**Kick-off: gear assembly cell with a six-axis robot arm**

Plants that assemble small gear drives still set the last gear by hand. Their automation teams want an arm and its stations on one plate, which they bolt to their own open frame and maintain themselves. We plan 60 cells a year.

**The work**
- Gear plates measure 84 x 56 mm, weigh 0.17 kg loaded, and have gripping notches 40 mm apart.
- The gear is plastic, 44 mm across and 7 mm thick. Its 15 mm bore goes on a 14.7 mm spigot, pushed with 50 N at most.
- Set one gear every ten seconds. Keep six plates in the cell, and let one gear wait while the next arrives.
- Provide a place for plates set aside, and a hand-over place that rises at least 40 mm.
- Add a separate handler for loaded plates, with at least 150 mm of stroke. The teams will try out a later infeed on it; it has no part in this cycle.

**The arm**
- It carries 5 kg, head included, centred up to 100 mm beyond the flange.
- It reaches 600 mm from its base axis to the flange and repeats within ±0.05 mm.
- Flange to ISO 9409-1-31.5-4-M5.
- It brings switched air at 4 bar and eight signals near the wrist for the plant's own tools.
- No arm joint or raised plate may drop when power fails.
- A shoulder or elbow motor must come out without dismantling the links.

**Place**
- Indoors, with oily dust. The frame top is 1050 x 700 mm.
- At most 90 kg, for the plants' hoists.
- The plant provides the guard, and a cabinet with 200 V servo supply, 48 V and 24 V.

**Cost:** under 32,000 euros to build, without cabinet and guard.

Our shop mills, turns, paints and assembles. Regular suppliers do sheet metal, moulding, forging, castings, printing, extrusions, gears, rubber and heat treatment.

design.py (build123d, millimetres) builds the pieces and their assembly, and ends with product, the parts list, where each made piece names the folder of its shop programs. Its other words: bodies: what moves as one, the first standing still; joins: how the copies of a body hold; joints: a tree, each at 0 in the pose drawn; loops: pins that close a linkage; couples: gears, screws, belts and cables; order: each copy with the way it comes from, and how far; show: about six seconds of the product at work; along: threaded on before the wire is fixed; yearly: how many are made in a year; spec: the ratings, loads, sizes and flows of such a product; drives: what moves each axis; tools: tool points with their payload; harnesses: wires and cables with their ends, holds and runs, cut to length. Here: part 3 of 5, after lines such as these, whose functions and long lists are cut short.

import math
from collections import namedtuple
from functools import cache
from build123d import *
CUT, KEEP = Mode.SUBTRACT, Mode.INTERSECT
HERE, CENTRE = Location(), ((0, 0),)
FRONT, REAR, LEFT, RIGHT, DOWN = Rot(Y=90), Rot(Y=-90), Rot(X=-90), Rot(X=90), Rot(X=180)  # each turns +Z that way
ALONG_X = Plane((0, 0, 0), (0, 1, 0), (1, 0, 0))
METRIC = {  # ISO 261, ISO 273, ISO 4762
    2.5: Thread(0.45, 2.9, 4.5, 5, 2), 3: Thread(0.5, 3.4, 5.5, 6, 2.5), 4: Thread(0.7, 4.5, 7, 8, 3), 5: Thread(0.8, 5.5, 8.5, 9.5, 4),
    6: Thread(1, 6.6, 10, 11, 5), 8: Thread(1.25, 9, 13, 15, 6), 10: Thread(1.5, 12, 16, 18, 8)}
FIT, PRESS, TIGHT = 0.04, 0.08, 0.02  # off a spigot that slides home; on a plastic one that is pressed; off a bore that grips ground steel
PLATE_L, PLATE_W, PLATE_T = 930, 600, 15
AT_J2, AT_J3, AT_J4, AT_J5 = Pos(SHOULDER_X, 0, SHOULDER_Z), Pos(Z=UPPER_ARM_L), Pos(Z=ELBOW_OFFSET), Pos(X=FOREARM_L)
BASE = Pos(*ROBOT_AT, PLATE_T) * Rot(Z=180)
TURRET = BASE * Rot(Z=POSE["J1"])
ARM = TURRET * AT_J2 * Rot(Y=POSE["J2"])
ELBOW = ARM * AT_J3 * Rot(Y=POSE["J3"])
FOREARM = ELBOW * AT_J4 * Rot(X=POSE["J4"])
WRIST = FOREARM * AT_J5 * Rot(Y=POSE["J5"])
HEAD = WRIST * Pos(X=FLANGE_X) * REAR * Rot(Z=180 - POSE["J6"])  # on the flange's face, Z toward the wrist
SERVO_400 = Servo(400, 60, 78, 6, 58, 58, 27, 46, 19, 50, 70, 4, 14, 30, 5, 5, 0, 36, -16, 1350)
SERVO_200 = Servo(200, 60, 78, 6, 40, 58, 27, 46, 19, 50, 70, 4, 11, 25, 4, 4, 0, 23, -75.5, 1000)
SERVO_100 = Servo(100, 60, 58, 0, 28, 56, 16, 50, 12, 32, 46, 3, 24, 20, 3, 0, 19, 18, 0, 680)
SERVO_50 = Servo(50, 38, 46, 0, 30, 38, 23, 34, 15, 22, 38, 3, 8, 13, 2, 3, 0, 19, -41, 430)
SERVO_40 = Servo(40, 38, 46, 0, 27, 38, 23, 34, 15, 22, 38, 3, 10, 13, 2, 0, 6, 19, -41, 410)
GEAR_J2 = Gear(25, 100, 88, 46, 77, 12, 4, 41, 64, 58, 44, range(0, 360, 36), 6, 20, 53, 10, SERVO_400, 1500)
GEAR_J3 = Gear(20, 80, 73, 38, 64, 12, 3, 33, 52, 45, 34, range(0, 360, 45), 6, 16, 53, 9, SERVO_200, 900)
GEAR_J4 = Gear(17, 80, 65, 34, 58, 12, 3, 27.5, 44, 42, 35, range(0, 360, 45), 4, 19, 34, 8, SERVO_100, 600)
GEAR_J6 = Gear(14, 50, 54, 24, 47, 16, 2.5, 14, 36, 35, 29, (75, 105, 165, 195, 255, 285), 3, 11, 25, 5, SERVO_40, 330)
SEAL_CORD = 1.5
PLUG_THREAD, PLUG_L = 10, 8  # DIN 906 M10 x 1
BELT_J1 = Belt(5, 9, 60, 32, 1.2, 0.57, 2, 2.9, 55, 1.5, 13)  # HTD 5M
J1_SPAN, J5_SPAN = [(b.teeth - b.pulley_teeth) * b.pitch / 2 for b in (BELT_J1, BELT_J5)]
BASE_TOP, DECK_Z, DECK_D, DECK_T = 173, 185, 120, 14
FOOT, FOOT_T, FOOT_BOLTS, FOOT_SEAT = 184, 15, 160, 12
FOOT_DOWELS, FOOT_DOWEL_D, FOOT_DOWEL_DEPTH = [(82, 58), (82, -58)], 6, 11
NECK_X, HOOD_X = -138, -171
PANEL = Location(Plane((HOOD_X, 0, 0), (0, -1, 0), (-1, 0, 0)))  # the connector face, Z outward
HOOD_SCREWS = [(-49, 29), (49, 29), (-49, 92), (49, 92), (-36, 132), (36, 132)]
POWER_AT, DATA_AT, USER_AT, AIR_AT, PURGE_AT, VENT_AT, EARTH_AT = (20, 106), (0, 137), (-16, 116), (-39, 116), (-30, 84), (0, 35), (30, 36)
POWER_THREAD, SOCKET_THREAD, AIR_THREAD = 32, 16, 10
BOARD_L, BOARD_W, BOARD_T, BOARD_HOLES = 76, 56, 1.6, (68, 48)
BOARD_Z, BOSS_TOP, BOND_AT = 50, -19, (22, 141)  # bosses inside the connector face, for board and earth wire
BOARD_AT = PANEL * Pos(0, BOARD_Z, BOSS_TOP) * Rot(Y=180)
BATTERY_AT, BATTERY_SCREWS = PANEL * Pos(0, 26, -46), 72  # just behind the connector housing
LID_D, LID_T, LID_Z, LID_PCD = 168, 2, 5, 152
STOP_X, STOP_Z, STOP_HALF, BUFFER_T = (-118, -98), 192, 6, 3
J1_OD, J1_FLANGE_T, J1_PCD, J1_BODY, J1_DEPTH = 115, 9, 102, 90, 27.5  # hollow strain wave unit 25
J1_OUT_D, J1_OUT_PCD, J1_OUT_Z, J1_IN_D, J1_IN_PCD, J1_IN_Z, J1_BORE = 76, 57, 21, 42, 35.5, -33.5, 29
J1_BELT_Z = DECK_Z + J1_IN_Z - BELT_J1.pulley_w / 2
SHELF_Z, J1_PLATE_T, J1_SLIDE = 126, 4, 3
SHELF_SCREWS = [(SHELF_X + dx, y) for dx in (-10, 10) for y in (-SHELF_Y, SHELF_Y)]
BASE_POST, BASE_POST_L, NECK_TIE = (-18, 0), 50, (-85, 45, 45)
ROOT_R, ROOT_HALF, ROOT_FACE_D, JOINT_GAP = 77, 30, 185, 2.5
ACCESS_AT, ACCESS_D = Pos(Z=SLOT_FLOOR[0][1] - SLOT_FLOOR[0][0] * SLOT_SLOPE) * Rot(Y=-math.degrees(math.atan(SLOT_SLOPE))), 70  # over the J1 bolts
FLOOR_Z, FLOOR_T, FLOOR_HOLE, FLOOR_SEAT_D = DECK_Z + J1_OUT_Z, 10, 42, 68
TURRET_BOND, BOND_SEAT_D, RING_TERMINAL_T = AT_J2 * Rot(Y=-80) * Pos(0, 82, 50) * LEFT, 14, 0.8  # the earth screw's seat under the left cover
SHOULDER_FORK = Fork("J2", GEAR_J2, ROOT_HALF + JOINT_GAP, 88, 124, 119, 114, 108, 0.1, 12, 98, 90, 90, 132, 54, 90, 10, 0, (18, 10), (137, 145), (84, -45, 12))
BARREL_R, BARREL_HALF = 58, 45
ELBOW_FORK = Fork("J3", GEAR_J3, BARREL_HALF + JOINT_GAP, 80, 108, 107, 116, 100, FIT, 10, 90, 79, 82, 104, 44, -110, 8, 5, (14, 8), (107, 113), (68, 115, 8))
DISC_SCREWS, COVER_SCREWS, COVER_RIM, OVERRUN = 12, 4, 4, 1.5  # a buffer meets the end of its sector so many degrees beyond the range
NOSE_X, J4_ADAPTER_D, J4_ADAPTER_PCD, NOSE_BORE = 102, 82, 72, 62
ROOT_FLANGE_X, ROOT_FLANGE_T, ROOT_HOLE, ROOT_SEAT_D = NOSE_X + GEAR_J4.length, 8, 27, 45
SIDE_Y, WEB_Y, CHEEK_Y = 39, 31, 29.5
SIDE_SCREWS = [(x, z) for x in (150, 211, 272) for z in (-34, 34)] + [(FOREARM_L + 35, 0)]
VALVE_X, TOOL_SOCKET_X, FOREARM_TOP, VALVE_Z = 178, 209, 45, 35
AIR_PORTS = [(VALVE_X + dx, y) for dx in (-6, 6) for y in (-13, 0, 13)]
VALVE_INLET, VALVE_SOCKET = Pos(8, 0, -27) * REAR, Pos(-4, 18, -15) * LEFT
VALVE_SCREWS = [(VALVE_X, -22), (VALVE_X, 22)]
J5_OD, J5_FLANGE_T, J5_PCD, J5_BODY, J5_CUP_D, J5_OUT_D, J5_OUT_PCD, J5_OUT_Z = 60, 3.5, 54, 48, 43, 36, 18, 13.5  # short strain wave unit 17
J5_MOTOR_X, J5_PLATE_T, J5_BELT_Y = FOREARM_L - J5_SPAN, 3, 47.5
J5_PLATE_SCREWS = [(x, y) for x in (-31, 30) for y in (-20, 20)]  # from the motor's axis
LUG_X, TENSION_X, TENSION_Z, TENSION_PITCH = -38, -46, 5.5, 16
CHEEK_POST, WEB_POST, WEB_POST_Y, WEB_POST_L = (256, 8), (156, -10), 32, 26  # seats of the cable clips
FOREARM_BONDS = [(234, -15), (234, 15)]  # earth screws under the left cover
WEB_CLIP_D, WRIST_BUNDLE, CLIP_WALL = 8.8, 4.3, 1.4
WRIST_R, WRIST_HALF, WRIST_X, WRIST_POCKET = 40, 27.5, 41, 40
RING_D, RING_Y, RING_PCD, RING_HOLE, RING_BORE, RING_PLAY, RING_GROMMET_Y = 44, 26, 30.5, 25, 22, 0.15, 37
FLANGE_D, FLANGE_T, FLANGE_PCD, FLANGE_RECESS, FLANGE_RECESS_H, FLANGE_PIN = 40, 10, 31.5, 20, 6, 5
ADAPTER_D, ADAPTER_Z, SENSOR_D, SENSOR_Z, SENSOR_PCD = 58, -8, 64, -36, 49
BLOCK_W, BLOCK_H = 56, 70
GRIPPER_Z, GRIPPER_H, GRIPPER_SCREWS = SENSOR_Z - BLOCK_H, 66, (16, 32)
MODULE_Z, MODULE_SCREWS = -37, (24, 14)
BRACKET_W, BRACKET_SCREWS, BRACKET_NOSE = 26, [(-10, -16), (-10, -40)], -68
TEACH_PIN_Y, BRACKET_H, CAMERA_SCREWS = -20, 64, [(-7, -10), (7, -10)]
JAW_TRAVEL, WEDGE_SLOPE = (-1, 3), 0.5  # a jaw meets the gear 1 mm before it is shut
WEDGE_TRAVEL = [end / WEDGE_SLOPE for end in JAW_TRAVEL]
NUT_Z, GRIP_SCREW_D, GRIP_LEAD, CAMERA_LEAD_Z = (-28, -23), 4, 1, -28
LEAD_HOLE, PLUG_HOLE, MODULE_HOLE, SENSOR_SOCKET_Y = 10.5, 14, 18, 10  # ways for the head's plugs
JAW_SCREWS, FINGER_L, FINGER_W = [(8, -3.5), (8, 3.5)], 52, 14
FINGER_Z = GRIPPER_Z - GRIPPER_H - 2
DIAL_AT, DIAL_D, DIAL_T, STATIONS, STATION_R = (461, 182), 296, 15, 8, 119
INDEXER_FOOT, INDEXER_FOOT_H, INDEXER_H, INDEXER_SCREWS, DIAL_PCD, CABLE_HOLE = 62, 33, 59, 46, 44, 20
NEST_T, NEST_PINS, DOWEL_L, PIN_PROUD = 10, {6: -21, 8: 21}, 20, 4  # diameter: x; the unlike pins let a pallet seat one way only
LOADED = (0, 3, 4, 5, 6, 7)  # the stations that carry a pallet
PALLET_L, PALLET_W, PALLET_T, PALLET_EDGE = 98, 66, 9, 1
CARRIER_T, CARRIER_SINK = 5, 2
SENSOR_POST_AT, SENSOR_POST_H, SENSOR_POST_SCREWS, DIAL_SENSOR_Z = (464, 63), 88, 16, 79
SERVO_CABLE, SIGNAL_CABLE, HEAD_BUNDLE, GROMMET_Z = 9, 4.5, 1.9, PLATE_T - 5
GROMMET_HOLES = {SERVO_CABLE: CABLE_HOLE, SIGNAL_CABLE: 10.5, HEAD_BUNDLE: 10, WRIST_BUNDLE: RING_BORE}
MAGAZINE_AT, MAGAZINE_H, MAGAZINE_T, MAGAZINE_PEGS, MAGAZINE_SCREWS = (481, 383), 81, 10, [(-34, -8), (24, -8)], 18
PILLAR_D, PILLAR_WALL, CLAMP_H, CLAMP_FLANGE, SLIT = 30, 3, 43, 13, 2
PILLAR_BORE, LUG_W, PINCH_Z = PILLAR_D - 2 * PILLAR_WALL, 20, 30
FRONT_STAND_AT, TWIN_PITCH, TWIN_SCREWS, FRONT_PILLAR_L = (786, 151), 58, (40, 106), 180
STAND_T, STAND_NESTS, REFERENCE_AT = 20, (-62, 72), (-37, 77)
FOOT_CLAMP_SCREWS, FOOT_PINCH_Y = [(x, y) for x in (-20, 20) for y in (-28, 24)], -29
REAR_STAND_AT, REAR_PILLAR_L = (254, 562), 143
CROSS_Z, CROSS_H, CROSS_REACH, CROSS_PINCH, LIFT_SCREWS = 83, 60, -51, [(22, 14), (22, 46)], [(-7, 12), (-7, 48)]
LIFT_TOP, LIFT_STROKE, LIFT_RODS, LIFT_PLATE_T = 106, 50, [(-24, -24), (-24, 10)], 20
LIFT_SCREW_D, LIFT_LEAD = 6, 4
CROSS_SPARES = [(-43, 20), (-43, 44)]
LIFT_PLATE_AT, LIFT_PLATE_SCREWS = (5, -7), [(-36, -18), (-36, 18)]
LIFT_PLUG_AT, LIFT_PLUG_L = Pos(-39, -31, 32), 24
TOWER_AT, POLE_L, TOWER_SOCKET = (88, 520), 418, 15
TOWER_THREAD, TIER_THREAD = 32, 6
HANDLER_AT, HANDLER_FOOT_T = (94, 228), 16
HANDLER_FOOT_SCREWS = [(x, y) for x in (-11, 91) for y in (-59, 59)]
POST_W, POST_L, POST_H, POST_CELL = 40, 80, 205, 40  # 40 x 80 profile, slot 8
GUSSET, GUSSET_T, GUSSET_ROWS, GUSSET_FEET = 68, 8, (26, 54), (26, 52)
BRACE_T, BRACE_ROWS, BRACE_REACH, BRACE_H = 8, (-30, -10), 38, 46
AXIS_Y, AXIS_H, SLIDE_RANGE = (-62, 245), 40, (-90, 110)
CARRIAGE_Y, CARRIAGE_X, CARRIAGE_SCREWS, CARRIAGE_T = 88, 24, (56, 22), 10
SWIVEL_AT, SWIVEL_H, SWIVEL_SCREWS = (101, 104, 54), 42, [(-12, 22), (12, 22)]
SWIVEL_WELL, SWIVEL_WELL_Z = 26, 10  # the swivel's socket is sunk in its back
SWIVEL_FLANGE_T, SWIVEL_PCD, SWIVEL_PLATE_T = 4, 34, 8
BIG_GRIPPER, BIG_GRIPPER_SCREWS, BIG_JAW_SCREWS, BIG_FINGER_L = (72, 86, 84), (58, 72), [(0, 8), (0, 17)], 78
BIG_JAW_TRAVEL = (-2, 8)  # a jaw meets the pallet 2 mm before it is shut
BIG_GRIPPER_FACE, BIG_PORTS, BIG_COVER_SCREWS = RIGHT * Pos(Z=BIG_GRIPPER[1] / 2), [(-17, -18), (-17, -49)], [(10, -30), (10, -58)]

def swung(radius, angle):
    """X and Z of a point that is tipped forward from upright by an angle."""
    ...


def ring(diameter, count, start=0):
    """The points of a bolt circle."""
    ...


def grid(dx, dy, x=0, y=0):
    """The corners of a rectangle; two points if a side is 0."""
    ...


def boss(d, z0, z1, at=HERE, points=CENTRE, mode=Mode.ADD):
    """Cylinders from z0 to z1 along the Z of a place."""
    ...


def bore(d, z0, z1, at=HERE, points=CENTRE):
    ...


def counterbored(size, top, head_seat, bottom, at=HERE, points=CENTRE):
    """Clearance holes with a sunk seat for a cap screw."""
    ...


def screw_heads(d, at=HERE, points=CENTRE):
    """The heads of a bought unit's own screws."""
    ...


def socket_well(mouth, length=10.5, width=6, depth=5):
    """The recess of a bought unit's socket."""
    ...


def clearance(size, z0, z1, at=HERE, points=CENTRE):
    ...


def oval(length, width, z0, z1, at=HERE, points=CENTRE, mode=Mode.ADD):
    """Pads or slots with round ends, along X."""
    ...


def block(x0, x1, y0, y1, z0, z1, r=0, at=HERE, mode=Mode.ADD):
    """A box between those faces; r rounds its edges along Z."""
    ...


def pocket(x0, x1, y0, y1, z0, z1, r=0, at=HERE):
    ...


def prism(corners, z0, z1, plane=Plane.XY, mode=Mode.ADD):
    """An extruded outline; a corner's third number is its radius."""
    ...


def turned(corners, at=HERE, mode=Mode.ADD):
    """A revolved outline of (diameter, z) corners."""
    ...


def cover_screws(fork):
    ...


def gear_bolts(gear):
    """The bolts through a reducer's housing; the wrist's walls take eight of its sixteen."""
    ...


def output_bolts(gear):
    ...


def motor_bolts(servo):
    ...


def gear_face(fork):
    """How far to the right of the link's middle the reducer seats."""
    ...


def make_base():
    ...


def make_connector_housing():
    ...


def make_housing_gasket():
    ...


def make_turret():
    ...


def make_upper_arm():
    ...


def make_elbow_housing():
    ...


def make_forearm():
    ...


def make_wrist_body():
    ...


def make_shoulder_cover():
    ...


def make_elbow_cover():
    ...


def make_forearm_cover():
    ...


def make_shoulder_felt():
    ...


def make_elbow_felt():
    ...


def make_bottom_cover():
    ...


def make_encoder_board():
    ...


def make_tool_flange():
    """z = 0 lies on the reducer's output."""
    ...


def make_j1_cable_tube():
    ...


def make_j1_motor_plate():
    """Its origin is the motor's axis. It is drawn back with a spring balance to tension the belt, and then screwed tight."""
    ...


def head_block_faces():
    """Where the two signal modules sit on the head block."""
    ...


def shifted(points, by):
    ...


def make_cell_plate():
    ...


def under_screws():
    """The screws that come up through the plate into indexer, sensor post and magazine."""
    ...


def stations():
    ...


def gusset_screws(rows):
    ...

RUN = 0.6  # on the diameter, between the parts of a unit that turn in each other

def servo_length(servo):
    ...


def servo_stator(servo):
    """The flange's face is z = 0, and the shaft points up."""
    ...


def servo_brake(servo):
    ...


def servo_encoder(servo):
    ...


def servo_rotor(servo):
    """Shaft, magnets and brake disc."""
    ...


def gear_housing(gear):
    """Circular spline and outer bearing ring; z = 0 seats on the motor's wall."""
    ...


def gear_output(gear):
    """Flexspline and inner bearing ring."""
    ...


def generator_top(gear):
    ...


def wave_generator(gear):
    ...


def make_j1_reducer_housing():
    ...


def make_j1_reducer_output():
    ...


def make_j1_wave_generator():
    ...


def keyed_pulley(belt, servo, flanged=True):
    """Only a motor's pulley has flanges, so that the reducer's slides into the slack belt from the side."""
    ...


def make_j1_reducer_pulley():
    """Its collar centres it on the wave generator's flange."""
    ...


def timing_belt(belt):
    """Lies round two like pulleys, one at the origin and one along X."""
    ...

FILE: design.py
def o_ring(gear):
    with BuildPart() as cord:
        Torus((gear.seal + SEAL_CORD) / 2, SEAL_CORD / 2)
    return cord.part


# ================================================================ bought fittings and fasteners
def hexagon(across, z0, z1, mode=Mode.ADD):
    with BuildSketch(Plane.XY.offset(z0)) as outline:
        RegularPolygon(across / 2, 6, major_radius=False)
    extrude(outline.sketch, z1 - z0, mode=mode)


@cache
def make_screw(name):
    """A screw by its standard name, such as ISO4762 M4x12."""
    standard, sizes = name.split(" M")
    d, length = map(float, sizes.split("x"))
    head, tip = METRIC[d].head, [(0, -length), (0.77 * d, -length), (d, 0.12 * d - length)]
    top, key, outline = {
        "ISO4762": (d, METRIC[d].key, [(d, 0), (head, 0), (head, 0.9 * d), (head - 0.18 * d, d)]),
        "ISO7380": (0.55 * d, 0.5 * d + 0.5, [(d, 0), (1.9 * d, 0), (1.9 * d, 0.08 * d), (1.73 * d, 0.22 * d), (0.9 * d, 0.55 * d)]),
        "ISO10642": (0, 0.5 * d + 0.5, [(d, -0.62 * d), (2.24 * d, 0)]),
        "ISO4026": (0, 0.5 * d, [(d, 0)])}[standard]
    with BuildPart() as screw:
        turned([*tip, *outline, (0, top)])
        hexagon(key, top - 0.45 * d, top, CUT)
    return screw.part


def dowel(d, length):
    with BuildPart() as pin:
        turned([(0, 0), (0.8 * d, 0), (d, 0.1 * d), (d, length - 0.1 * d), (0.8 * d, length), (0, length)])
    return pin.part


def standoff(size, length):
    with BuildPart() as post:
        hexagon(METRIC[size].head, 0, length)
        boss(size, -4, 0)
        bore(size, length - 6, length)
    return post.part


def clip_eye(d):
    """Where a P-clip holds its bundle, from its screw."""
    return Pos(0, -d / 2 - 6, d / 2 + CLIP_WALL) * FRONT


def p_clip(d):
    with BuildPart() as clip:
        boss(d + 2 * CLIP_WALL, -4, 4, clip_eye(d))
        block(-4, 4, -d / 2 - 6, 4, 0, 2)
        bore(d, -4, 4, clip_eye(d))
        clearance(3, 0, 2)
    return clip.part


def panel_fitting(thread, across, d, height, way, shank=8):
    """A socket or air fitting that screws into a wall at z = 0."""
    with BuildPart() as fitting:
        turned([(0, -shank), (thread, -shank), (thread, 0), (d - 1, 0), (d - 1, 0.4 * height), (d, 0.4 * height), (d, height - 1), (d - 2, height),
                (way, height), (way, 0.45 * height), (0, 0.45 * height)])
        hexagon(across, 0, 3)
        if way < 8:
            bore(2.5, -shank, height)
    return fitting.part


def blind_plug(d, over):
    """A rubber plug for a hole of d, with two barbs that are larger by over."""
    barbs = [corner for z in (-5.5, -3) for corner in ((d - 1, z), (d + over, z + 1.8), (d - 1, z + 2))]
    with BuildPart() as plug:
        turned([(0, -1), (d - 5, -1), (d - 5, -5.5), *barbs, (d - 1, 0), (d + 3, 0), (d + 2, 1), (0, 1)])
    return plug.part


def cable_grommet(cable, count=3):
    """A barbed rubber bush that grips a cable. The knife slit by which it goes on is not drawn"""
    d, half = GROMMET_HOLES[cable], (3.5 * count - 0.5) / 2
    barbs = [(size, 3.5 * k - half + dz) for k in range(count) for size, dz in ((d, 0), (d + 0.6, 2.5), (d, 3))]
    with BuildPart() as grommet:
        turned([(cable, -half), *barbs, (cable, half)])
    return grommet.part


def make_data_socket():
    """Its key keeps the user's 24 V plug out."""
    with BuildPart() as socket:
        add(panel_fitting(SOCKET_THREAD, 19, 19, 15, 12))
        block(-1.2, 1.2, 4, 7, 6, 14)
    return socket.part


def make_screw_plug():
    with BuildPart() as plug:
        turned([(0, -PLUG_L), (PLUG_THREAD - 1.6, -PLUG_L), (PLUG_THREAD, 0.8 - PLUG_L), (PLUG_THREAD, 0), (0, 0)])
        hexagon(5, -4, 0, CUT)
    return plug.part


def buffer_sleeve(fork):
    """Its tight bore grips the stop screw's tip; both are renewed after a crash."""
    d, length = fork.buffer
    with BuildPart() as sleeve:
        boss(d, 0, length)
        bore(fork.stop_screw - 0.4, 0, length)
    return sleeve.part


def make_stop_buffer():
    with BuildPart() as buffer:
        turned([(0, -5), (4, -5), (4, 0), (12, 0), (11, BUFFER_T), (0, BUFFER_T)])
    return buffer.part


def make_battery_pack():
    with BuildPart() as pack:
        block(-29, 29, -10, 10, -16, 2, 2)
        oval(BATTERY_SCREWS + 10, 10, 0, 2)
        clearance(3, 0, 2, points=grid(BATTERY_SCREWS, 0))
    return pack.part


def make_valve_island():
    """Three valves under a manifold; z = 0 seals on the forearm's roof."""
    with BuildPart() as island:
        block(-12, 12, -26, 26, -8, 0, 2)
        for y in (-13, 0, 13):
            block(-24, 14, y - 5, y + 5, -21, -8, 1)
        block(8, 16, -4, 4, -31, -21, 1)
        bore(4, 0, -5, VALVE_INLET)
        bore(2.5, -27, -3.5, Pos(X=11))
        bore(2.4, 6, 11, Pos(Z=-4.7) * FRONT)
        pocket(-6, 6, -2.5, 2.5, -4, 0, at=VALVE_SOCKET)
        bore(2.5, 0, -6, Pos(X=-VALVE_X), AIR_PORTS)
        bore(3, 0, -7, Pos(X=-VALVE_X), VALVE_SCREWS)
    return island.part


def make_slot_nut():
    """For slot 8; its shoulders bear on z = 0."""
    with BuildPart() as nut:
        prism([(-3.8, 1), (-3.8, 0), (-6.7, 0), (-6.7, -3), (-3.5, -6), (3.5, -6), (6.7, -3), (6.7, 0), (3.8, 0), (3.8, 1)], -8, 8, Plane.YZ)
        bore(6, -6, 1)
    return nut.part


def make_gusset():
    with BuildPart() as gusset:
        prism([(0, 0), (GUSSET, 0), (GUSSET, GUSSET_T), (GUSSET_T, GUSSET), (0, GUSSET)], -38, 38, Plane.XZ)
        pocket(GUSSET_T, 90, -33, 33, GUSSET_T, 90, 2)
        clearance(6, 0, GUSSET_T, points=gusset_screws(GUSSET_FEET))
        clearance(6, 0, -GUSSET_T, REAR, gusset_screws(GUSSET_ROWS))
    return gusset.part


# ================================================================ bought units of head and stations
def make_force_sensor():
    height = ADAPTER_Z - SENSOR_Z
    with BuildPart() as sensor:
        turned([(0, 0), (SENSOR_D - 1, 0), (SENSOR_D, 0.5), (SENSOR_D, height - 4), (ADAPTER_D - 3, height - 3), (ADAPTER_D - 3, height), (0, height)])
        block(SENSOR_D / 2 - 4, SENSOR_D / 2 + 9, -7, 7, 3, 15, 1)
        socket_well(Pos(Y=SENSOR_SOCKET_Y) * DOWN)
        counterbored(4, 0, height - 12, height, points=ring(SENSOR_PCD, 4))
        bore(4, 0, 8, points=ring(SENSOR_PCD + 6, 4, 45))
        bore(GROMMET_HOLES[HEAD_BUNDLE], 0, height)
    return sensor.part


def module_sockets():
    """The mouths of a signal module's two rear sockets: for the arm's lead, and for the head's bus."""
    return [Pos(Y=4) * DOWN, Pos(Y=-3) * DOWN]


def make_signal_module():
    with BuildPart() as module:
        block(-15.4, 15.4, -1, 1, 0, 27.4)
        for side in (-1, 1):
            block(-16, 16, 0.4 * side, 31 * side, 0, 28, 2)
        block(15, 25, -3, 26, 0, 3, 2)
        screw_heads(5.5, Pos(20.5, 11.5, 3), grid(0, 15))
        screw_heads(4.5, Pos(Z=28), grid(MODULE_SCREWS[0], 56))
        counterbored(3, 28, 25, 0, points=grid(*MODULE_SCREWS))
        bore(SOCKET_THREAD, 28, 18, points=grid(0, 38))
        for mouth in module_sockets():
            socket_well(mouth)
    return module.part


def make_camera():
    with BuildPart() as camera:
        block(-BRACKET_W / 2, BRACKET_W / 2, -54, 0, 0, 10, 1)
        counterbored(3, 10, 4, 0, points=CAMERA_SCREWS)
        bore(13, 10, 7, Pos(Y=-36))
        socket_well(Pos(Y=CAMERA_LEAD_Z) * DOWN, 8.5, 4.5)
    return camera.part


def make_camera_lens():
    with BuildPart() as lens:
        turned([(0, 7), (13, 7), (13, 11), (9, 11), (8, 9.5), (0, 9.5)], Pos(Y=-36))
    return lens.part


def jaw_section(play):
    """Three trapezoidal ribs a side."""
    ribs = [(6 + out + play, -54 - 4 * k - dz + side * play) for k in range(3) for out, dz, side in ((0, 0, 1), (2, 0.6, 1), (2, 1.8, -1), (0, 2.4, -1))]
    half = [(6 + play, -52 + play), *ribs, (6 + play, -GRIPPER_H - 2)]
    return half + [(-y, z) for y, z in half[::-1]]


def wedge_arm(play, length=20):
    """One slanted arm of the wedge, or the slot of a jaw in which it runs."""
    run = length * WEDGE_SLOPE
    return [(-2 - play, -44), (2 + play, -44), (run + 2 + play, -44 - length), (run - 2 - play, -44 - length)]


def make_gripper_housing():
    with BuildPart() as housing:
        block(-18, 18, -20, 20, -6, 0, 2)
        block(-18, 18, -12, 12, -GRIPPER_H, -6, 1)
        clearance(3, -6, 0, points=grid(*GRIPPER_SCREWS))
        block(18, 21, -5, 5, -51, -42, 1)
        boss(4, 18, 23, Pos(Z=-17) * FRONT)
        socket_well(HERE)
        bore(16 + RUN, -6.7, -15.3)
        bore(GRIP_SCREW_D + RUN, -15, NUT_Z[1])
        pocket(-6.1, 6.1, -5.1, 5.1, NUT_Z[0] + WEDGE_TRAVEL[0], NUT_Z[1] + WEDGE_TRAVEL[1])
        bore(6.1, NUT_Z[0], -34)
        pocket(-9.5, 9.5, -3.2, 3.2, -34, -53)
        prism(jaw_section(0.05), -20, 20, Plane.YZ, CUT)
    return housing.part


def make_gripper_wedge():
    """Its head is the lead screw's nut."""
    with BuildPart() as wedge:
        block(-6, 6, -5, 5, *NUT_Z)
        boss(6, NUT_Z[0], -46)
        bore(GRIP_SCREW_D + 0.1, NUT_Z[1], -42)
        for side in (-1, 1):
            prism([(side * x, z) for x, z in wedge_arm(0)], -1.8, 1.8, Plane.XZ)
    return wedge.part


def make_gripper_spindle():
    """The motor's rotor and the lead screw."""
    with BuildPart() as spindle:
        boss(16, -7, -15)
        boss(GRIP_SCREW_D, -15, -35)
    return spindle.part


def make_gripper_jaw():
    with BuildPart() as jaw:
        prism(jaw_section(0), 0.1 - JAW_TRAVEL[0], 17, Plane.YZ)
        prism(wedge_arm(0.06, 20.2 - WEDGE_TRAVEL[0]), -1.9, 1.9, Plane.XZ, CUT)
        bore(3, -GRIPPER_H - 2, -GRIPPER_H + 4, points=JAW_SCREWS)
    return jaw.part


def make_indexer_housing():
    with BuildPart() as housing:
        block(-34, 34, -34, 34, 0, INDEXER_H - 6, 4)
        bore(40 + RUN, 30, INDEXER_H)
        bore(5, 0, 10, points=grid(INDEXER_SCREWS, INDEXER_SCREWS))
    return housing.part


def make_indexer_flange():
    with BuildPart() as flange:
        turned([(0, 30.3), (40, 30.3), (40, INDEXER_H - 5.7), (56 - FIT, INDEXER_H - 5.7), (56 - FIT, INDEXER_H + 2), (0, INDEXER_H + 2)])
        bore(4, INDEXER_H + 2, INDEXER_H - 5, points=ring(DIAL_PCD, 6))
    return flange.part

def make_dial_sensor():
    """Looks up at the dial's windows; y = 0 lies on the post."""
    with BuildPart() as sensor:
        block(-8, 8, 0, 16, -10, 12, 1)
        bore(8, 12, 11, Pos(Y=8))
        bore(5, 0, 8, LEFT)
    return sensor.part


def make_lift_body():
    with BuildPart() as body:
        block(-46, 0, -37, 23, -26, LIFT_TOP - 12, 3)
        pocket(-50, -12, -40, -14, -30, 32)
        for x in (-34, -14):
            pocket(x - 2, x + 2, -37, -34, 32, LIFT_TOP)
        block(-47, -26, -40, -33, 32, 78, 1)
        screw_heads(5, Pos(-33, -40, 38) * RIGHT)
        bore(8, 0, 7, LIFT_PLUG_AT)
        bore(14.1, -30, LIFT_TOP, points=LIFT_RODS[:1])
        bore(10.1, 60, LIFT_TOP, points=LIFT_RODS[1:])
        pocket(-8.2, 8.2, -7.2, 7.2, 18, 28 + LIFT_STROKE, at=Pos(*LIFT_RODS[1]))
        bore(LIFT_SCREW_D + RUN, -22, 18, points=LIFT_RODS[1:])
        bore(16 + RUN, -14.3, 10.3, points=LIFT_RODS[1:])
        bore(20 + RUN, -22.3, -19.7, points=LIFT_RODS[1:])
        counterbored(5, 46, 8, 0, Rot(Z=-90) * RIGHT, [(-y, z) for y, z in LIFT_SCREWS])
    return body.part


def make_lift_slide():
    with BuildPart() as slide:
        block(-42, -4, -36, 22, LIFT_TOP - 12, LIFT_TOP, 3)
        boss(14, -76, LIFT_TOP - 12, points=LIFT_RODS[:1])
        boss(10, 28, LIFT_TOP - 12, points=LIFT_RODS[1:])
        block(-8, 8, -7, 7, 18, 28, at=Pos(*LIFT_RODS[1]))
        bore(LIFT_SCREW_D + 0.1, 18, 82, points=LIFT_RODS[1:])
        bore(5, LIFT_TOP, LIFT_TOP - 9, points=shifted(LIFT_PLATE_SCREWS, LIFT_PLATE_AT))
    return slide.part


def make_lift_spindle():
    """Brake disc, the motor's rotor and the ball screw."""
    with BuildPart() as spindle:
        boss(LIFT_SCREW_D, -22, 80)
        boss(20, -22, -20)
        boss(16, -14, 10)
    return spindle.part


def make_lift_plug():
    with BuildPart() as plug:
        turned([(0, 6), (8, 6), (8, 0), (10, 0), (10, -8), (9, -8), (9, 6 - LIFT_PLUG_L), (6, -LIFT_PLUG_L), (0, -LIFT_PLUG_L)])
    return plug.part


def make_axis_beam():
    with BuildPart() as beam:
        block(-20, 20, *AXIS_Y, 0, AXIS_H)
        pocket(9.7, 20, CARRIAGE_Y - 38 + SLIDE_RANGE[0], CARRIAGE_Y + 38 + SLIDE_RANGE[1], 3.7, AXIS_H - 3.7)
        for x in (-13, 13):
            pocket(x - 2, x + 2, *AXIS_Y, AXIS_H - 1.5, AXIS_H)
        screw_heads(7, Pos(20, -50, 10) * FRONT)
        counterbored(8, AXIS_H, 7, 0, points=grid(0, POST_CELL))
    return beam.part


def make_axis_drive_housing():
    with BuildPart() as housing:
        block(-62, -21, -39, 37, -150, 98, 2, RIGHT)
        block(-21, -20, AXIS_Y[0], 150, 2, 35)
    return housing.part


def make_axis_end_block():
    with BuildPart() as end:
        block(-20, 20, -84, AXIS_Y[0], 0, AXIS_H + 14, 1)
        block(-20, 6, -104, -84, 24, AXIS_H + 14, 1)
        block(-21, -18, -98, -83, -36, 25)
        boss(6, AXIS_H + 14, AXIS_H + 24, points=[(-8, -90), (10, -68)])
        bore(AIR_THREAD, 84, 75, RIGHT, [(10, 12), (-10, 12)])
    return end.part


def make_axis_carriage():
    with BuildPart() as carriage:
        block(-38, 38, 4, AXIS_H - 4, 10 - CARRIAGE_X, 0)
        bore(5, 0, -10, points=grid(*CARRIAGE_SCREWS, 0, AXIS_H / 2))
    return carriage.part


def swivel_ports():
    return [Pos(-36, -56, 22) * RIGHT, Pos(40, 22, 22) * FRONT]


def make_swivel_housing():
    back = CARRIAGE_X + CARRIAGE_T - SWIVEL_AT[0]
    with BuildPart() as housing:
        block(back, 30, -26, 26, 0, SWIVEL_H - 4, 2)
        block(-52, -18, -56, -20, 6, SWIVEL_H - 4, 2)
        block(10, 40, 6, 40, 6, SWIVEL_H - 4, 2)
        block(-28, 28, -42, 42, 0, 10, 2)
        boss(66, 0, SWIVEL_H)
        bore(PLUG_HOLE + 2, -back, -back - SWIVEL_WELL, Pos(Z=SWIVEL_WELL_Z) * REAR)
        bore(44 + RUN, 0, SWIVEL_H)
        bore(6, -back, -back - 12, Rot(Z=-90) * RIGHT, SWIVEL_SCREWS)
        for port in swivel_ports():
            bore(SOCKET_THREAD, 0, -9, port)
            screw_heads(4.5, port, grid(22, 22))
    return housing.part


def make_swivel_shaft():
    with BuildPart() as shaft:
        turned([(20, -SWIVEL_FLANGE_T), (54, -SWIVEL_FLANGE_T), (54, -0.3), (44, -0.3), (44, SWIVEL_H + 0.3), (54, SWIVEL_H + 0.3), (54, SWIVEL_H + 3),
                (36, SWIVEL_H + 3), (36, 10), (20, 10)])
        bore(4, -SWIVEL_FLANGE_T, 4, points=ring(SWIVEL_PCD, 4, 45))
    return shaft.part


def make_pallet_gripper_housing():
    width, length, height = BIG_GRIPPER
    with BuildPart() as housing:
        block(-width / 2, width / 2, -length / 2, length / 2, -height, 0, 2)
        for side in (-1, 1):
            pocket(24 * side, width * side, -50, 50, -height, 16 - height)
        screw_heads(5.5, BIG_GRIPPER_FACE, [(23, -16)])
        socket_well(HERE)
        pocket(-12.1, 12.1, -50, 50, -height, 16.1 - height)
        pocket(-16.1, 16.1, -50, 50, 5.9 - height, 16.1 - height)
        counterbored(4, -height, -14, 0, points=grid(*BIG_GRIPPER_SCREWS))
        bore(AIR_THREAD, 0, -9, BIG_GRIPPER_FACE, BIG_PORTS)
        bore(3, 0, -8, BIG_GRIPPER_FACE, BIG_COVER_SCREWS)
    return housing.part


def make_pallet_gripper_cover():
    with BuildPart() as cover:
        prism([(10, -21, 6), (-5, -29, 6), (-5, -59, 6), (10, -67, 6), (25, -59, 6), (25, -29, 6)], 0, 5, Plane(BIG_GRIPPER_FACE))
        counterbored(3, 5, 2, 0, BIG_GRIPPER_FACE, BIG_COVER_SCREWS)
    return cover.part


def make_pallet_gripper_jaw():
    height, nose = BIG_GRIPPER[2], 0.1 - BIG_JAW_TRAVEL[0]
    with BuildPart() as jaw:
        block(-12, 12, nose, 40, -height - 2, 16 - height)
        block(-16, 16, nose, 40, 6 - height, 16 - height)
        bore(4, -height - 2, 6 - height, points=BIG_JAW_SCREWS)
    return jaw.part


def make_tower_base():
    """z = 0 lies on the pole's end."""
    with BuildPart() as base:
        turned([(PILLAR_D + 0.1, -TOWER_SOCKET), (60, -TOWER_SOCKET), (63, -12), (63, -2.5), (61, -2.5), (61, -1), (63, -1), (63, 3), (TOWER_THREAD, 3), (TOWER_THREAD, 9), (14, 9), (14, 0), (PILLAR_D + 0.1, 0)])
        bore(5, 14, 33, Pos(Z=-7) * LEFT)
    return base.part


def make_tower_neck():
    with BuildPart() as neck:
        turned([(0, 9), (TOWER_THREAD, 9), (TOWER_THREAD, 3), (60, 3), (60, 9), (52, 13), (30, 14), (30, 22), (38, 26), (38, 30), (TOWER_THREAD, 30), (TOWER_THREAD, 26), (0, 26)])
        bore(TIER_THREAD, 26, 21)
    return neck.part


def make_tower_dome():
    with BuildPart() as dome:
        with BuildSketch(Plane.XZ):
            with BuildLine():
                Polyline((25, 175), (25, 38), (19, 30), (TOWER_THREAD / 2, 30), (TOWER_THREAD / 2, 26), (14.2, 26), (14.2, 32), (18, 32), (23, 39), (23, 175))
                CenterArc((0, 175), 23, 0, 90)
                Line((0, 198), (0, 200))
                CenterArc((0, 175), 25, 0, 90)
            make_face()
        revolve(axis=Axis.Z)
    return dome.part


def light_tier(rings):
    with BuildPart() as tier:
        turned([(0, 0), *[(d, 10 * k + dz) for k in range(rings) for d, dz in ((22, 0), (28, 3), (28, 7))], (22, 10 * rings), (0, 10 * rings)])
        boss(TIER_THREAD, -5, 0)
        bore(TIER_THREAD, 10 * rings, 10 * rings - 5)
    return tier.part


# ================================================================ places
def spots(frame, points, z=0):
    return [frame * Pos(x, y, z) for x, y in points]


J1_UNIT, J1_MOTOR = BASE * Pos(Z=DECK_Z), BASE * Pos(-J1_SPAN, 0, SHELF_Z - J1_PLATE_T)
J1_PULLEYS = spots(BASE, [(-J1_SPAN, 0), (0, 0)], J1_BELT_Z)
J2_UNIT, J3_UNIT = ARM * RIGHT * Pos(Z=gear_face(SHOULDER_FORK)), ELBOW * RIGHT * Pos(Z=gear_face(ELBOW_FORK))
EARS, CHEEKS = TURRET * AT_J2, ARM * AT_J3
J2_DISC, J3_DISC = [at * RIGHT * Pos(Z=fork.seat_y - fork.disc_t) for at, fork in ((EARS, SHOULDER_FORK), (CHEEKS, ELBOW_FORK))]
J2_COVERS, J3_COVERS = [[at * side * Pos(Z=fork.seat_y) for side in (LEFT, RIGHT)] for at, fork in ((EARS, SHOULDER_FORK), (CHEEKS, ELBOW_FORK))]
J4_UNIT = ELBOW * AT_J4 * FRONT * Pos(Z=NOSE_X)
J5_UNIT, J5_PLATE = FOREARM * AT_J5 * RIGHT * Pos(Z=SIDE_Y), FOREARM * Pos(X=J5_MOTOR_X) * RIGHT * Pos(Z=SIDE_Y)
J5_PULLEYS = [at * Pos(Z=J5_BELT_Y - SIDE_Y) for at in (J5_PLATE, J5_UNIT)]
J6_UNIT = WRIST * FRONT * Pos(Z=WRIST_X + GEAR_J6.wall)
TOOL_FLANGE = HEAD * DOWN * Pos(Z=-FLANGE_T)
SHAFTS = {1: J1_MOTOR, 2: J2_UNIT * Pos(Z=-GEAR_J2.wall), 3: J3_UNIT * Pos(Z=-GEAR_J3.wall), 4: J4_UNIT * Pos(Z=-GEAR_J4.wall), 5: J5_PLATE, 6: J6_UNIT * Pos(Z=-GEAR_J6.wall)}
SOCKET_TURN = {1: 180, 2: 90, 3: 180, 4: 180, 5: 180, 6: 90}
MOTORS = {k: at * Rot(Z=SOCKET_TURN[k]) for k, at in SHAFTS.items()}
SERVOS = {1: SERVO_400, 2: SERVO_400, 3: SERVO_200, 4: SERVO_100, 5: SERVO_50, 6: SERVO_40}
FOREARM_SIDES, VALVES = [FOREARM, FOREARM * DOWN], FOREARM * Pos(VALVE_X, 0, VALVE_Z)
WEB_CLIP, CHEEK_CLIP = FOREARM * RIGHT * Pos(*WEB_POST, WEB_POST_Y - WEB_POST_L) * DOWN, FOREARM * LEFT * Pos(*CHEEK_POST, SIDE_Y)
CONNECTORS, LID = BASE * PANEL, BASE * Pos(Z=LID_Z - LID_T)
BOND, FOREARM_EARTHS = CONNECTORS * Pos(*BOND_AT, BOSS_TOP) * DOWN, spots(FOREARM * LEFT, FOREARM_BONDS, SIDE_Y)
BUFFERS = [link * RIGHT * Pos(*swung(fork.stop_r, fork.stop_angle), fork.inner - JOINT_GAP) for link, fork in ((ARM, SHOULDER_FORK), (ELBOW, ELBOW_FORK))]
J5_OUTPUT, WRIST_GROMMET = WRIST * RIGHT * Pos(Z=SIDE_Y), WRIST * LEFT * Pos(Z=RING_GROMMET_Y)
J6_BUSHES = [SHAFTS[6] * Pos(Z=-servo_length(SERVO_40)) * DOWN, TOOL_FLANGE * Pos(Z=FLANGE_T - FLANGE_RECESS_H)]

BLOCK, GRIPPER = HEAD * Pos(Z=SENSOR_Z), HEAD * Pos(Z=GRIPPER_Z)
MODULES = [BLOCK * face for face in head_block_faces()]
BRACKET, HEAD_GROMMET = BLOCK * Pos(X=-BLOCK_W / 2), BLOCK * Pos(Z=5) * DOWN
CAMERA = BRACKET * Pos(-BRACKET_W / 2, BRACKET_NOSE) * RIGHT
FINGERS = [HEAD * Pos(Z=FINGER_Z) * Rot(Z=angle) for angle in (0, 180)]

INDEXER = Pos(*DIAL_AT, PLATE_T + INDEXER_FOOT_H)
DIAL = INDEXER * Pos(Z=INDEXER_H)
NESTS = [DIAL * station * Pos(Z=DIAL_T) for station in stations()]
SENSOR_POST, MAGAZINE = Pos(*SENSOR_POST_AT, PLATE_T), Pos(*MAGAZINE_AT, PLATE_T + MAGAZINE_H)
DIAL_SENSOR = SENSOR_POST * Pos(0, 5, DIAL_SENSOR_Z)
PEGS = spots(MAGAZINE, MAGAZINE_PEGS, MAGAZINE_T)
FRONT_STAND, REAR_STAND, TOWER = [Pos(*at, PLATE_T) for at in (FRONT_STAND_AT, REAR_STAND_AT, TOWER_AT)]
STAND_TOP, LAMP = FRONT_STAND * Pos(Z=FRONT_PILLAR_L), TOWER * Pos(Z=POLE_L)
CROSS = REAR_STAND * Pos(Z=CROSS_Z)
LIFT = CROSS * Pos(X=CROSS_REACH)
LIFT_PLATE, LIFT_PLUG = LIFT * Pos(*LIFT_PLATE_AT, LIFT_TOP), LIFT * LIFT_PLUG_AT
PALLETS = [NESTS[k] * Pos(Z=NEST_T) for k in LOADED] + [STAND_TOP * Pos(0, STAND_NESTS[0], STAND_T) * Rot(Z=180), LIFT_PLATE * Pos(Z=LIFT_PLATE_T) * Rot(Z=180)]
PALLET_BODIES = ["dial"] * len(LOADED) + ["ground", "lift"]
WORK = [pallet * Pos(Z=PALLET_T - CARRIER_SINK + CARRIER_T) for pallet in PALLETS]
FINISHED = (0, 4, 5, 6, 7)  # the pallets that have their white gear

HANDLER = Pos(*HANDLER_AT, PLATE_T + HANDLER_FOOT_T)
BEAM, GUSSET_AT = HANDLER * Pos(Z=POST_H), HANDLER * Pos(X=POST_W / 2)
BRACES = [BEAM * Rot(Z=angle) * Pos(X=POST_L / 2) for angle in (-90, 90)]
SLOT_SEATS = [GUSSET_AT * Pos(0, y, z) * FRONT for z, y in gusset_screws(GUSSET_ROWS)] + [brace * Pos(Z=z) * FRONT for brace in BRACES for z in BRACE_ROWS]
CARRIAGE = BEAM * Pos(CARRIAGE_X, CARRIAGE_Y) * Location(ALONG_X)
SWIVEL = BEAM * Pos(*SWIVEL_AT)
SWIVEL_PLATE = SWIVEL * Pos(Z=-SWIVEL_FLANGE_T)
PALLET_GRIPPER = SWIVEL_PLATE * Pos(Z=-SWIVEL_PLATE_T)
BIG_JAWS = [PALLET_GRIPPER * Rot(Z=angle) for angle in (0, 180)]
BIG_FINGERS = [jaw * Pos(Z=-BIG_GRIPPER[2] - 2) for jaw in BIG_JAWS]
UNIT_SOCKETS = [s for module in MODULES for s in spots(module, grid(0, 38), 28)] + [SWIVEL * port for port in swivel_ports()]
UNIT_FITTINGS = spots(BEAM * RIGHT, [(10, 12), (-10, 12)], 84) + spots(PALLET_GRIPPER * BIG_GRIPPER_FACE, BIG_PORTS)
PINNED = [nest * Pos(Z=NEST_T) for nest in NESTS] + [top * Rot(Z=180) for top in (*spots(STAND_TOP, [(0, y) for y in STAND_NESTS], STAND_T), LIFT_PLATE * Pos(Z=LIFT_PLATE_T))]
SMALL_DOWELS, LARGE_DOWELS = [[top * Pos(x, 0, PIN_PROUD - DOWEL_L) for top in PINNED] for x in NEST_PINS.values()]
DOWELS = SMALL_DOWELS + spots(BASE, FOOT_DOWELS, -FOOT_DOWEL_DEPTH)


def copies(piece, places):
    return [place * piece for place in places]


def pinch_screws(clamp, rows):
    return [clamp * Pos(LUG_W / 2, y, PINCH_Z) * FRONT for y in rows]


# Each screwed joint: its screw, the body that carries it, and the seats of the heads.
# Cap screws are class 12.9, and all that turn or travel get medium thread locker. Motor flanges that face grease get flange sealant.
# The bolts of turret and forearm take a 250 mm driver, through the holes that the two large plugs close.
SCREWED = {
    "J1 motor": ("ISO4762 M4x10", "ground", spots(J1_MOTOR * DOWN, motor_bolts(SERVO_400), SERVO_400.flange_t)),
    "J1 motor pulley": ("ISO4026 M3x10", "J1 rotor", [J1_PULLEYS[0] * LEFT * Pos(Z=SERVO_400.shaft_d / 2 + 10)]),
    "J1 motor plate": ("ISO4762 M5x12", "ground", spots(BASE * DOWN, SHELF_SCREWS, J1_PLATE_T - SHELF_Z)),
    "J1 reducer pulley": ("ISO4762 M3x16", "J1 input", spots(J1_PULLEYS[1] * DOWN, ring(J1_IN_PCD, 6), BELT_J1.width / 2 + 1)),
    "J1 reducer": ("ISO4762 M4x16", "ground", spots(J1_UNIT, ring(J1_PCD, 12), J1_FLANGE_T)),
    "turret": ("ISO4762 M4x16", "turret", spots(TURRET, ring(J1_OUT_PCD, 12, 15), FLOOR_Z + FLOOR_T)),
    "J2 stop": ("ISO4762 M10x20", "upper arm", spots(SHAFTS[2] * Pos(*swung(SHOULDER_FORK.stop_r, SHOULDER_FORK.stop_angle)) * DOWN, CENTRE)),
    "J2 motor": ("ISO4762 M4x14", "upper arm", spots(SHAFTS[2] * DOWN, motor_bolts(SERVO_400), SERVO_400.flange_t)),
    "J2 shaft": ("ISO4762 M5x12", "J2 rotor", spots(J2_UNIT, CENTRE, generator_top(GEAR_J2))),
    "J2 reducer": ("ISO4762 M4x50", "upper arm", spots(J2_UNIT, gear_bolts(GEAR_J2), GEAR_J2.grip)),
    "J2 output": ("ISO4762 M6x16", "turret", spots(J2_DISC, output_bolts(GEAR_J2), SHOULDER_FORK.disc_t - 5)),
    "J2 disc": ("ISO4762 M4x12", "turret", spots(J2_DISC, ring(SHOULDER_FORK.disc_pcd, DISC_SCREWS), 5)),
    "J3 stop": ("ISO4762 M8x25", "elbow", spots(SHAFTS[3] * Pos(*swung(ELBOW_FORK.stop_r, ELBOW_FORK.stop_angle), ELBOW_FORK.stop_sink) * DOWN, CENTRE)),
    "J3 motor": ("ISO4762 M4x14", "elbow", spots(SHAFTS[3] * DOWN, motor_bolts(SERVO_200), SERVO_200.flange_t)),
    "J3 shaft": ("ISO4762 M4x10", "J3 rotor", spots(J3_UNIT, CENTRE, generator_top(GEAR_J3))),
    "J3 reducer": ("ISO4762 M3x40", "elbow", spots(J3_UNIT, gear_bolts(GEAR_J3), GEAR_J3.grip)),
    "J3 output": ("ISO4762 M6x12", "upper arm", spots(J3_DISC, output_bolts(GEAR_J3), ELBOW_FORK.disc_t - 5)),
    "J3 disc": ("ISO4762 M4x12", "upper arm", spots(J3_DISC, ring(ELBOW_FORK.disc_pcd, DISC_SCREWS), 5)),
    "J4 motor": ("ISO4762 M3x10", "elbow", spots(J4_UNIT, motor_bolts(SERVO_100), -3.2)),
    "J4 reducer": ("ISO4762 M3x35", "elbow", spots(J4_UNIT, gear_bolts(GEAR_J4), GEAR_J4.grip)),
    "J4 adapter": ("ISO4762 M4x12", "elbow", spots(SHAFTS[4], ring(J4_ADAPTER_PCD, 8, 22.5), 4)),
    "forearm": ("ISO4762 M4x14", "forearm", spots(FOREARM * FRONT, output_bolts(GEAR_J4), ROOT_FLANGE_X + ROOT_FLANGE_T)),
    "valve island": ("ISO4762 M3x12", "forearm", spots(FOREARM, VALVE_SCREWS, FOREARM_TOP - 3)),
    "cable clips": ("ISO7380 M3x6", "forearm", [clip * Pos(Z=2) for clip in (WEB_CLIP, CHEEK_CLIP)]),
    "J5 reducer": ("ISO4762 M2.5x12", "forearm", spots(J5_UNIT, ring(J5_PCD, 8), J5_FLANGE_T)),
    "wrist body": ("ISO4762 M3x8", "wrist", spots(WRIST * LEFT, ring(J5_OUT_PCD, 8), -WRIST_POCKET / 2 - 3)),
    "wrist ring": ("ISO4762 M2.5x12", "wrist", spots(WRIST * LEFT, ring(RING_PCD, 4, 45), RING_Y + 6.5)),
    "J5 motor": ("ISO10642 M3x8", "forearm", spots(J5_PLATE, motor_bolts(SERVO_50), J5_PLATE_T)),
    "J5 motor plate": ("ISO4762 M3x10", "forearm", spots(J5_PLATE, J5_PLATE_SCREWS, J5_PLATE_T)),
    "tension block": ("ISO4762 M3x12", "forearm", spots(J5_PLATE, grid(0, TENSION_PITCH, TENSION_X), 5.5)),
    "belt tension": ("ISO4762 M3x16", "forearm", [J5_PLATE * Pos(TENSION_X - 4.5, 0, TENSION_Z) * REAR]),
    "J5 motor pulley": ("ISO4026 M3x5", "J5 rotor", [J5_PULLEYS[0] * LEFT * Pos(Z=SERVO_50.shaft_d / 2 + 5)]),
    "J5 reducer pulley": ("ISO4026 M3x5", "J5 input", [J5_PULLEYS[1] * LEFT * Pos(Z=SERVO_50.shaft_d / 2 + 5)]),
    "J6 motor": ("ISO4762 M3x8", "wrist", spots(J6_UNIT, motor_bolts(SERVO_40), -3.2)),
    "J6 reducer": ("ISO4762 M2.5x25", "wrist", spots(J6_UNIT, gear_bolts(GEAR_J6), GEAR_J6.grip)),
    "tool flange": ("ISO4762 M3x10", "head", spots(TOOL_FLANGE, output_bolts(GEAR_J6), 5)),
    "board": ("ISO4762 M3x6", "ground", spots(BASE * BOARD_AT, grid(*BOARD_HOLES), BOARD_T)),
    "battery": ("ISO4762 M3x8", "ground", spots(BASE * BATTERY_AT, grid(BATTERY_SCREWS, 0), 2)),
    "bottom cover": ("ISO7380 M4x10", "ground", spots(LID * DOWN, ring(LID_PCD, 4))),
    "earth": ("ISO4762 M5x8", "ground", spots(CONNECTORS, [EARTH_AT])),
    "earth wire": ("ISO4762 M4x6", "ground", [BOND * Pos(Z=RING_TERMINAL_T)]),
    "turret earth": ("ISO4762 M4x8", "turret", [TURRET * TURRET_BOND * Pos(Z=RING_TERMINAL_T)]),
    "forearm earth": ("ISO4762 M4x8", "forearm", [at * Pos(Z=RING_TERMINAL_T) for at in FOREARM_EARTHS]),
    "connector housing": ("ISO4762 M4x35", "ground", spots(CONNECTORS, HOOD_SCREWS, -4)),
    "shoulder covers": ("ISO7380 M3x8", "turret", [s for cover in J2_COVERS for s in spots(cover, cover_screws(SHOULDER_FORK), 2)]),
    "elbow covers": ("ISO7380 M3x8", "upper arm", [s for cover in J3_COVERS for s in spots(cover, cover_screws(ELBOW_FORK), 2)]),
    "forearm covers": ("ISO7380 M3x8", "forearm", [s for side in FOREARM_SIDES for s in spots(side * LEFT, SIDE_SCREWS, SIDE_Y + 2)]),
    "robot": ("ISO4762 M10x25", "ground", spots(BASE, grid(FOOT_BOLTS, FOOT_BOLTS), FOOT_SEAT)),
    "head adapter": ("ISO4762 M5x10", "head", spots(HEAD * DOWN, ring(FLANGE_PCD, 4, 45), -ADAPTER_Z - 5.2)),
    "force sensor": ("ISO4762 M4x20", "head", spots(HEAD * DOWN, ring(SENSOR_PCD, 4), 12 - ADAPTER_Z)),
    "head block": ("ISO4762 M4x30", "head", spots(BLOCK * DOWN, ring(SENSOR_PCD + 6, 4, 45), 24)),
    "gripper": ("ISO4762 M3x12", "head", spots(GRIPPER * DOWN, grid(*GRIPPER_SCREWS), 6)),
    "signal modules": ("ISO4762 M3x30", "head", [s for module in MODULES for s in spots(module, grid(*MODULE_SCREWS), 25)]),
    "head bracket": ("ISO4762 M5x16", "head", [BRACKET * Pos(-9, y, z) * REAR for y, z in BRACKET_SCREWS]),
    "camera": ("ISO4762 M3x8", "head", spots(CAMERA, CAMERA_SCREWS, 4)),
    "right finger": ("ISO4762 M3x16", "right jaw", spots(FINGERS[0] * DOWN, JAW_SCREWS, 11)),
    "left finger": ("ISO4762 M3x16", "left jaw", spots(FINGERS[1] * DOWN, JAW_SCREWS, 11)),
    "indexer": ("ISO4762 M5x50", "ground", [Pos(x, y, 6) * DOWN for x, y in under_screws()[:4]]),
    "posts": ("ISO4762 M5x16", "ground", [Pos(x, y, 6) * DOWN for x, y in under_screws()[4:]]),
    "dial sensor": ("ISO4762 M5x16", "ground", [DIAL_SENSOR * RIGHT * Pos(Z=10)]),
    "magazine": ("ISO4762 M5x12", "ground", spots(MAGAZINE, grid(0, MAGAZINE_SCREWS), 4)),
    "dial": ("ISO4762 M4x14", "dial", spots(DIAL, ring(DIAL_PCD, 6), DIAL_T - 5)),
    "nests": ("ISO4762 M6x16", "dial", [nest * Pos(Z=3.5) for nest in NESTS]),
    "clamp feet": ("ISO4762 M6x25", "ground", spots(FRONT_STAND, grid(*TWIN_SCREWS), CLAMP_FLANGE) + [s for at in (REAR_STAND, TOWER) for s in spots(at, FOOT_CLAMP_SCREWS, CLAMP_FLANGE)]),
    "lower clamps": ("ISO4762 M5x20", "ground", pinch_screws(FRONT_STAND, [y for _, y in grid(0, TWIN_SCREWS[1])]) + [s for at in (REAR_STAND, TOWER) for s in pinch_screws(at, [FOOT_PINCH_Y])]),
    "upper clamp": ("ISO4762 M5x20", "ground", pinch_screws(STAND_TOP * DOWN, [y for _, y in grid(0, TWIN_SCREWS[1])])),
    "stand plate": ("ISO4762 M6x25", "ground", spots(STAND_TOP * DOWN, grid(*TWIN_SCREWS), CLAMP_FLANGE)),
    "cross clamp": ("ISO4762 M5x25", "ground", spots(CROSS * RIGHT, CROSS_PINCH, 13)),
    "lift": ("ISO4762 M5x16", "ground", [LIFT * Pos(-8, y, z) * REAR for y, z in LIFT_SCREWS]),
    "spare threads": ("ISO4762 M4x6", "ground", spots(CROSS * RIGHT, CROSS_SPARES, 20)),
    "lift plate": ("ISO4762 M5x16", "lift", spots(LIFT_PLATE, LIFT_PLATE_SCREWS, 9)),
    "tower light": ("ISO4026 M5x12", "ground", [LAMP * Pos(Z=-7) * LEFT * Pos(Z=PILLAR_D / 2 + 12)]),
    "handler post": ("ISO4762 M8x25", "ground", spots(HANDLER * DOWN, grid(0, POST_CELL), 7)),
    "gusset foot": ("ISO4762 M6x20", "ground", spots(GUSSET_AT, gusset_screws(GUSSET_FEET), GUSSET_T)),
    "slot nuts": ("ISO4762 M6x18", "ground", [at * Pos(Z=GUSSET_T) for at in SLOT_SEATS]),
    "handler foot": ("ISO4762 M8x30", "ground", spots(HANDLER, HANDLER_FOOT_SCREWS)),
    "linear axis": ("ISO4762 M8x25", "ground", spots(BEAM, grid(0, POST_CELL), 7)),
    "carriage plate": ("ISO4762 M5x12", "carriage", spots(CARRIAGE, grid(*CARRIAGE_SCREWS, 0, AXIS_H / 2), 4)),
    "swivel": ("ISO4762 M6x16", "carriage", [s * DOWN for s in spots(CARRIAGE, shifted(SWIVEL_SCREWS, (SWIVEL_AT[1] - CARRIAGE_Y, SWIVEL_AT[2])), 5)]),
    "swivel plate": ("ISO4762 M4x10", "swivel", spots(SWIVEL_PLATE * DOWN, ring(SWIVEL_PCD, 4, 45), 3.5)),
    "pallet gripper": ("ISO4762 M4x20", "swivel", spots(PALLET_GRIPPER * DOWN, grid(*BIG_GRIPPER_SCREWS), 14)),
    "gripper cover": ("ISO4762 M3x8", "swivel", spots(PALLET_GRIPPER * BIG_GRIPPER_FACE, BIG_COVER_SCREWS, 2)),
    "rear finger": ("ISO4762 M4x20", "rear jaw", [s * DOWN for s in spots(BIG_FINGERS[0], BIG_JAW_SCREWS, -14)]),
    "front finger": ("ISO4762 M4x20", "front jaw", [s * DOWN for s in spots(BIG_FINGERS[1], BIG_JAW_SCREWS, -14)]),
}


def screws(kind):
    """Every screw of one kind, in its place."""
    return [place * make_screw(kind) for name, _, places in SCREWED.values() if name == kind for place in places]


if __name__ == "__main__":
    assembly = Compound(children=[
        Location() * make_cell_plate(),  # Cell plate-1
        BASE * make_base(),  # Base-1
        TURRET * make_turret(),  # Turret-1
        ARM * make_upper_arm(),  # Upper arm-1
        ELBOW * make_elbow_housing(),  # Elbow housing-1
        FOREARM * make_forearm(),  # Forearm-1
        WRIST * make_wrist_body(),  # Wrist body-1
        TOOL_FLANGE * make_tool_flange(),  # Tool flange-1
        BASE * make_connector_housing(),  # Connector housing-1
        CONNECTORS * Pos(Z=HOOD_X - NECK_X) * make_housing_gasket(),  # Housing gasket-1
        LID * make_bottom_cover(),  # Bottom cover-1
        BASE * BOARD_AT * make_encoder_board(),  # Encoder board-1
        BASE * BATTERY_AT * make_battery_pack(),  # Battery pack-1
        *copies(make_shoulder_cover(), J2_COVERS),  # Shoulder cover
        *copies(make_elbow_cover(), J3_COVERS),  # Elbow cover
        *copies(make_forearm_cover(), FOREARM_SIDES),  # Forearm cover
        *copies(make_shoulder_felt(), [ARM * side * Pos(Z=ROOT_HALF) for side in (LEFT, RIGHT)]),  # Shoulder felt
        *copies(make_elbow_felt(), [ELBOW * side * Pos(Z=BARREL_HALF) for side in (LEFT, RIGHT)]),  # Elbow felt
        CONNECTORS * Pos(*POWER_AT) * panel_fitting(POWER_THREAD, 35, 34, 14, 27),  # Power socket-1
        CONNECTORS * Pos(*DATA_AT) * make_data_socket(),  # Data socket-1
        *copies(panel_fitting(SOCKET_THREAD, 19, 19, 15, 13), [CONNECTORS * Pos(*USER_AT), FOREARM * Pos(TOOL_SOCKET_X, 0, FOREARM_TOP)]),  # Signal socket
        *copies(panel_fitting(AIR_THREAD, 14, 14, 15, 6), spots(CONNECTORS, [AIR_AT, PURGE_AT])),  # Air inlet
        CONNECTORS * Pos(*VENT_AT) * panel_fitting(SOCKET_THREAD, 20, 20, 15, 3),  # Vent-1
        *copies(make_stop_buffer(), [BASE * Pos(sum(STOP_X) / 2, 0, STOP_Z) * side * Pos(Z=STOP_HALF) for side in (LEFT, RIGHT)]),  # Stop buffer
        MOTORS[1] * servo_stator(SERVOS[1]),  # J1 motor stator-1
        SHAFTS[1] * servo_rotor(SERVOS[1]),  # J1 motor rotor-1
        MOTORS[1] * servo_brake(SERVOS[1]),  # J1 brake-1
        MOTORS[1] * servo_encoder(SERVOS[1]),  # J1 encoder-1
        MOTORS[2] * servo_stator(SERVOS[2]),  # J2 motor stator-1
        SHAFTS[2] * servo_rotor(SERVOS[2]),  # J2 motor rotor-1
        MOTORS[2] * servo_brake(SERVOS[2]),  # J2 brake-1
        MOTORS[2] * servo_encoder(SERVOS[2]),  # J2 encoder-1
        MOTORS[3] * servo_stator(SERVOS[3]),  # J3 motor stator-1
        SHAFTS[3] * servo_rotor(SERVOS[3]),  # J3 motor rotor-1
        MOTORS[3] * servo_brake(SERVOS[3]),  # J3 brake-1
        MOTORS[3] * servo_encoder(SERVOS[3]),  # J3 encoder-1
        MOTORS[4] * servo_stator(SERVOS[4]),  # J4 motor stator-1
        SHAFTS[4] * servo_rotor(SERVOS[4]),  # J4 motor rotor-1
        MOTORS[4] * servo_brake(SERVOS[4]),  # J4 brake-1
        MOTORS[4] * servo_encoder(SERVOS[4]),  # J4 encoder-1
        MOTORS[5] * servo_stator(SERVOS[5]),  # J5 motor stator-1
        SHAFTS[5] * servo_rotor(SERVOS[5]),  # J5 motor rotor-1
        MOTORS[5] * servo_brake(SERVOS[5]),  # J5 brake-1
        MOTORS[5] * servo_encoder(SERVOS[5]),  # J5 encoder-1
        MOTORS[6] * servo_stator(SERVOS[6]),  # J6 motor stator-1
        SHAFTS[6] * servo_rotor(SERVOS[6]),  # J6 motor rotor-1
        MOTORS[6] * servo_brake(SERVOS[6]),  # J6 brake-1

        MOTORS[6] * servo_encoder(SERVOS[6]),  # J6 encoder-1
        J1_UNIT * make_j1_reducer_housing(),  # J1 reducer housing-1
        TURRET * Pos(Z=DECK_Z) * make_j1_reducer_output(),  # J1 flexspline-1
        J1_UNIT * make_j1_wave_generator(),  # J1 wave generator-1
        J1_MOTOR * make_j1_motor_plate(),  # J1 motor plate-1
        J1_PULLEYS[0] * keyed_pulley(BELT_J1, SERVO_400),  # J1 motor pulley-1
        J1_PULLEYS[1] * make_j1_reducer_pulley(),  # J1 reducer pulley-1
        J1_PULLEYS[0] * timing_belt(BELT_J1),  # J1 belt-1
        TURRET * ACCESS_AT * Pos(Z=0.2) * blind_plug(ACCESS_D, 2),  # Turret plug-1
        TURRET * Pos(Z=FLOOR_Z) * make_j1_cable_tube(),  # J1 cable tube-1
        BASE * Pos(*BASE_POST, SHELF_Z - J1_PLATE_T) * DOWN * standoff(4, BASE_POST_L),  # Base cable post-1
        J2_UNIT * gear_housing(GEAR_J2),  # J2 reducer housing-1
        J2_DISC * Pos(Z=-GEAR_J2.length) * gear_output(GEAR_J2),  # J2 flexspline-1
        J2_UNIT * wave_generator(GEAR_J2),  # J2 wave generator-1
        J2_UNIT * Pos(Z=0.6) * o_ring(GEAR_J2),  # J2 O-ring-1
        J3_UNIT * gear_housing(GEAR_J3),  # J3 reducer housing-1
        J3_DISC * Pos(Z=-GEAR_J3.length) * gear_output(GEAR_J3),  # J3 flexspline-1
        J3_UNIT * wave_generator(GEAR_J3),  # J3 wave generator-1
        J3_UNIT * Pos(Z=0.6) * o_ring(GEAR_J3),  # J3 O-ring-1
        J4_UNIT * gear_housing(GEAR_J4),  # J4 reducer housing-1
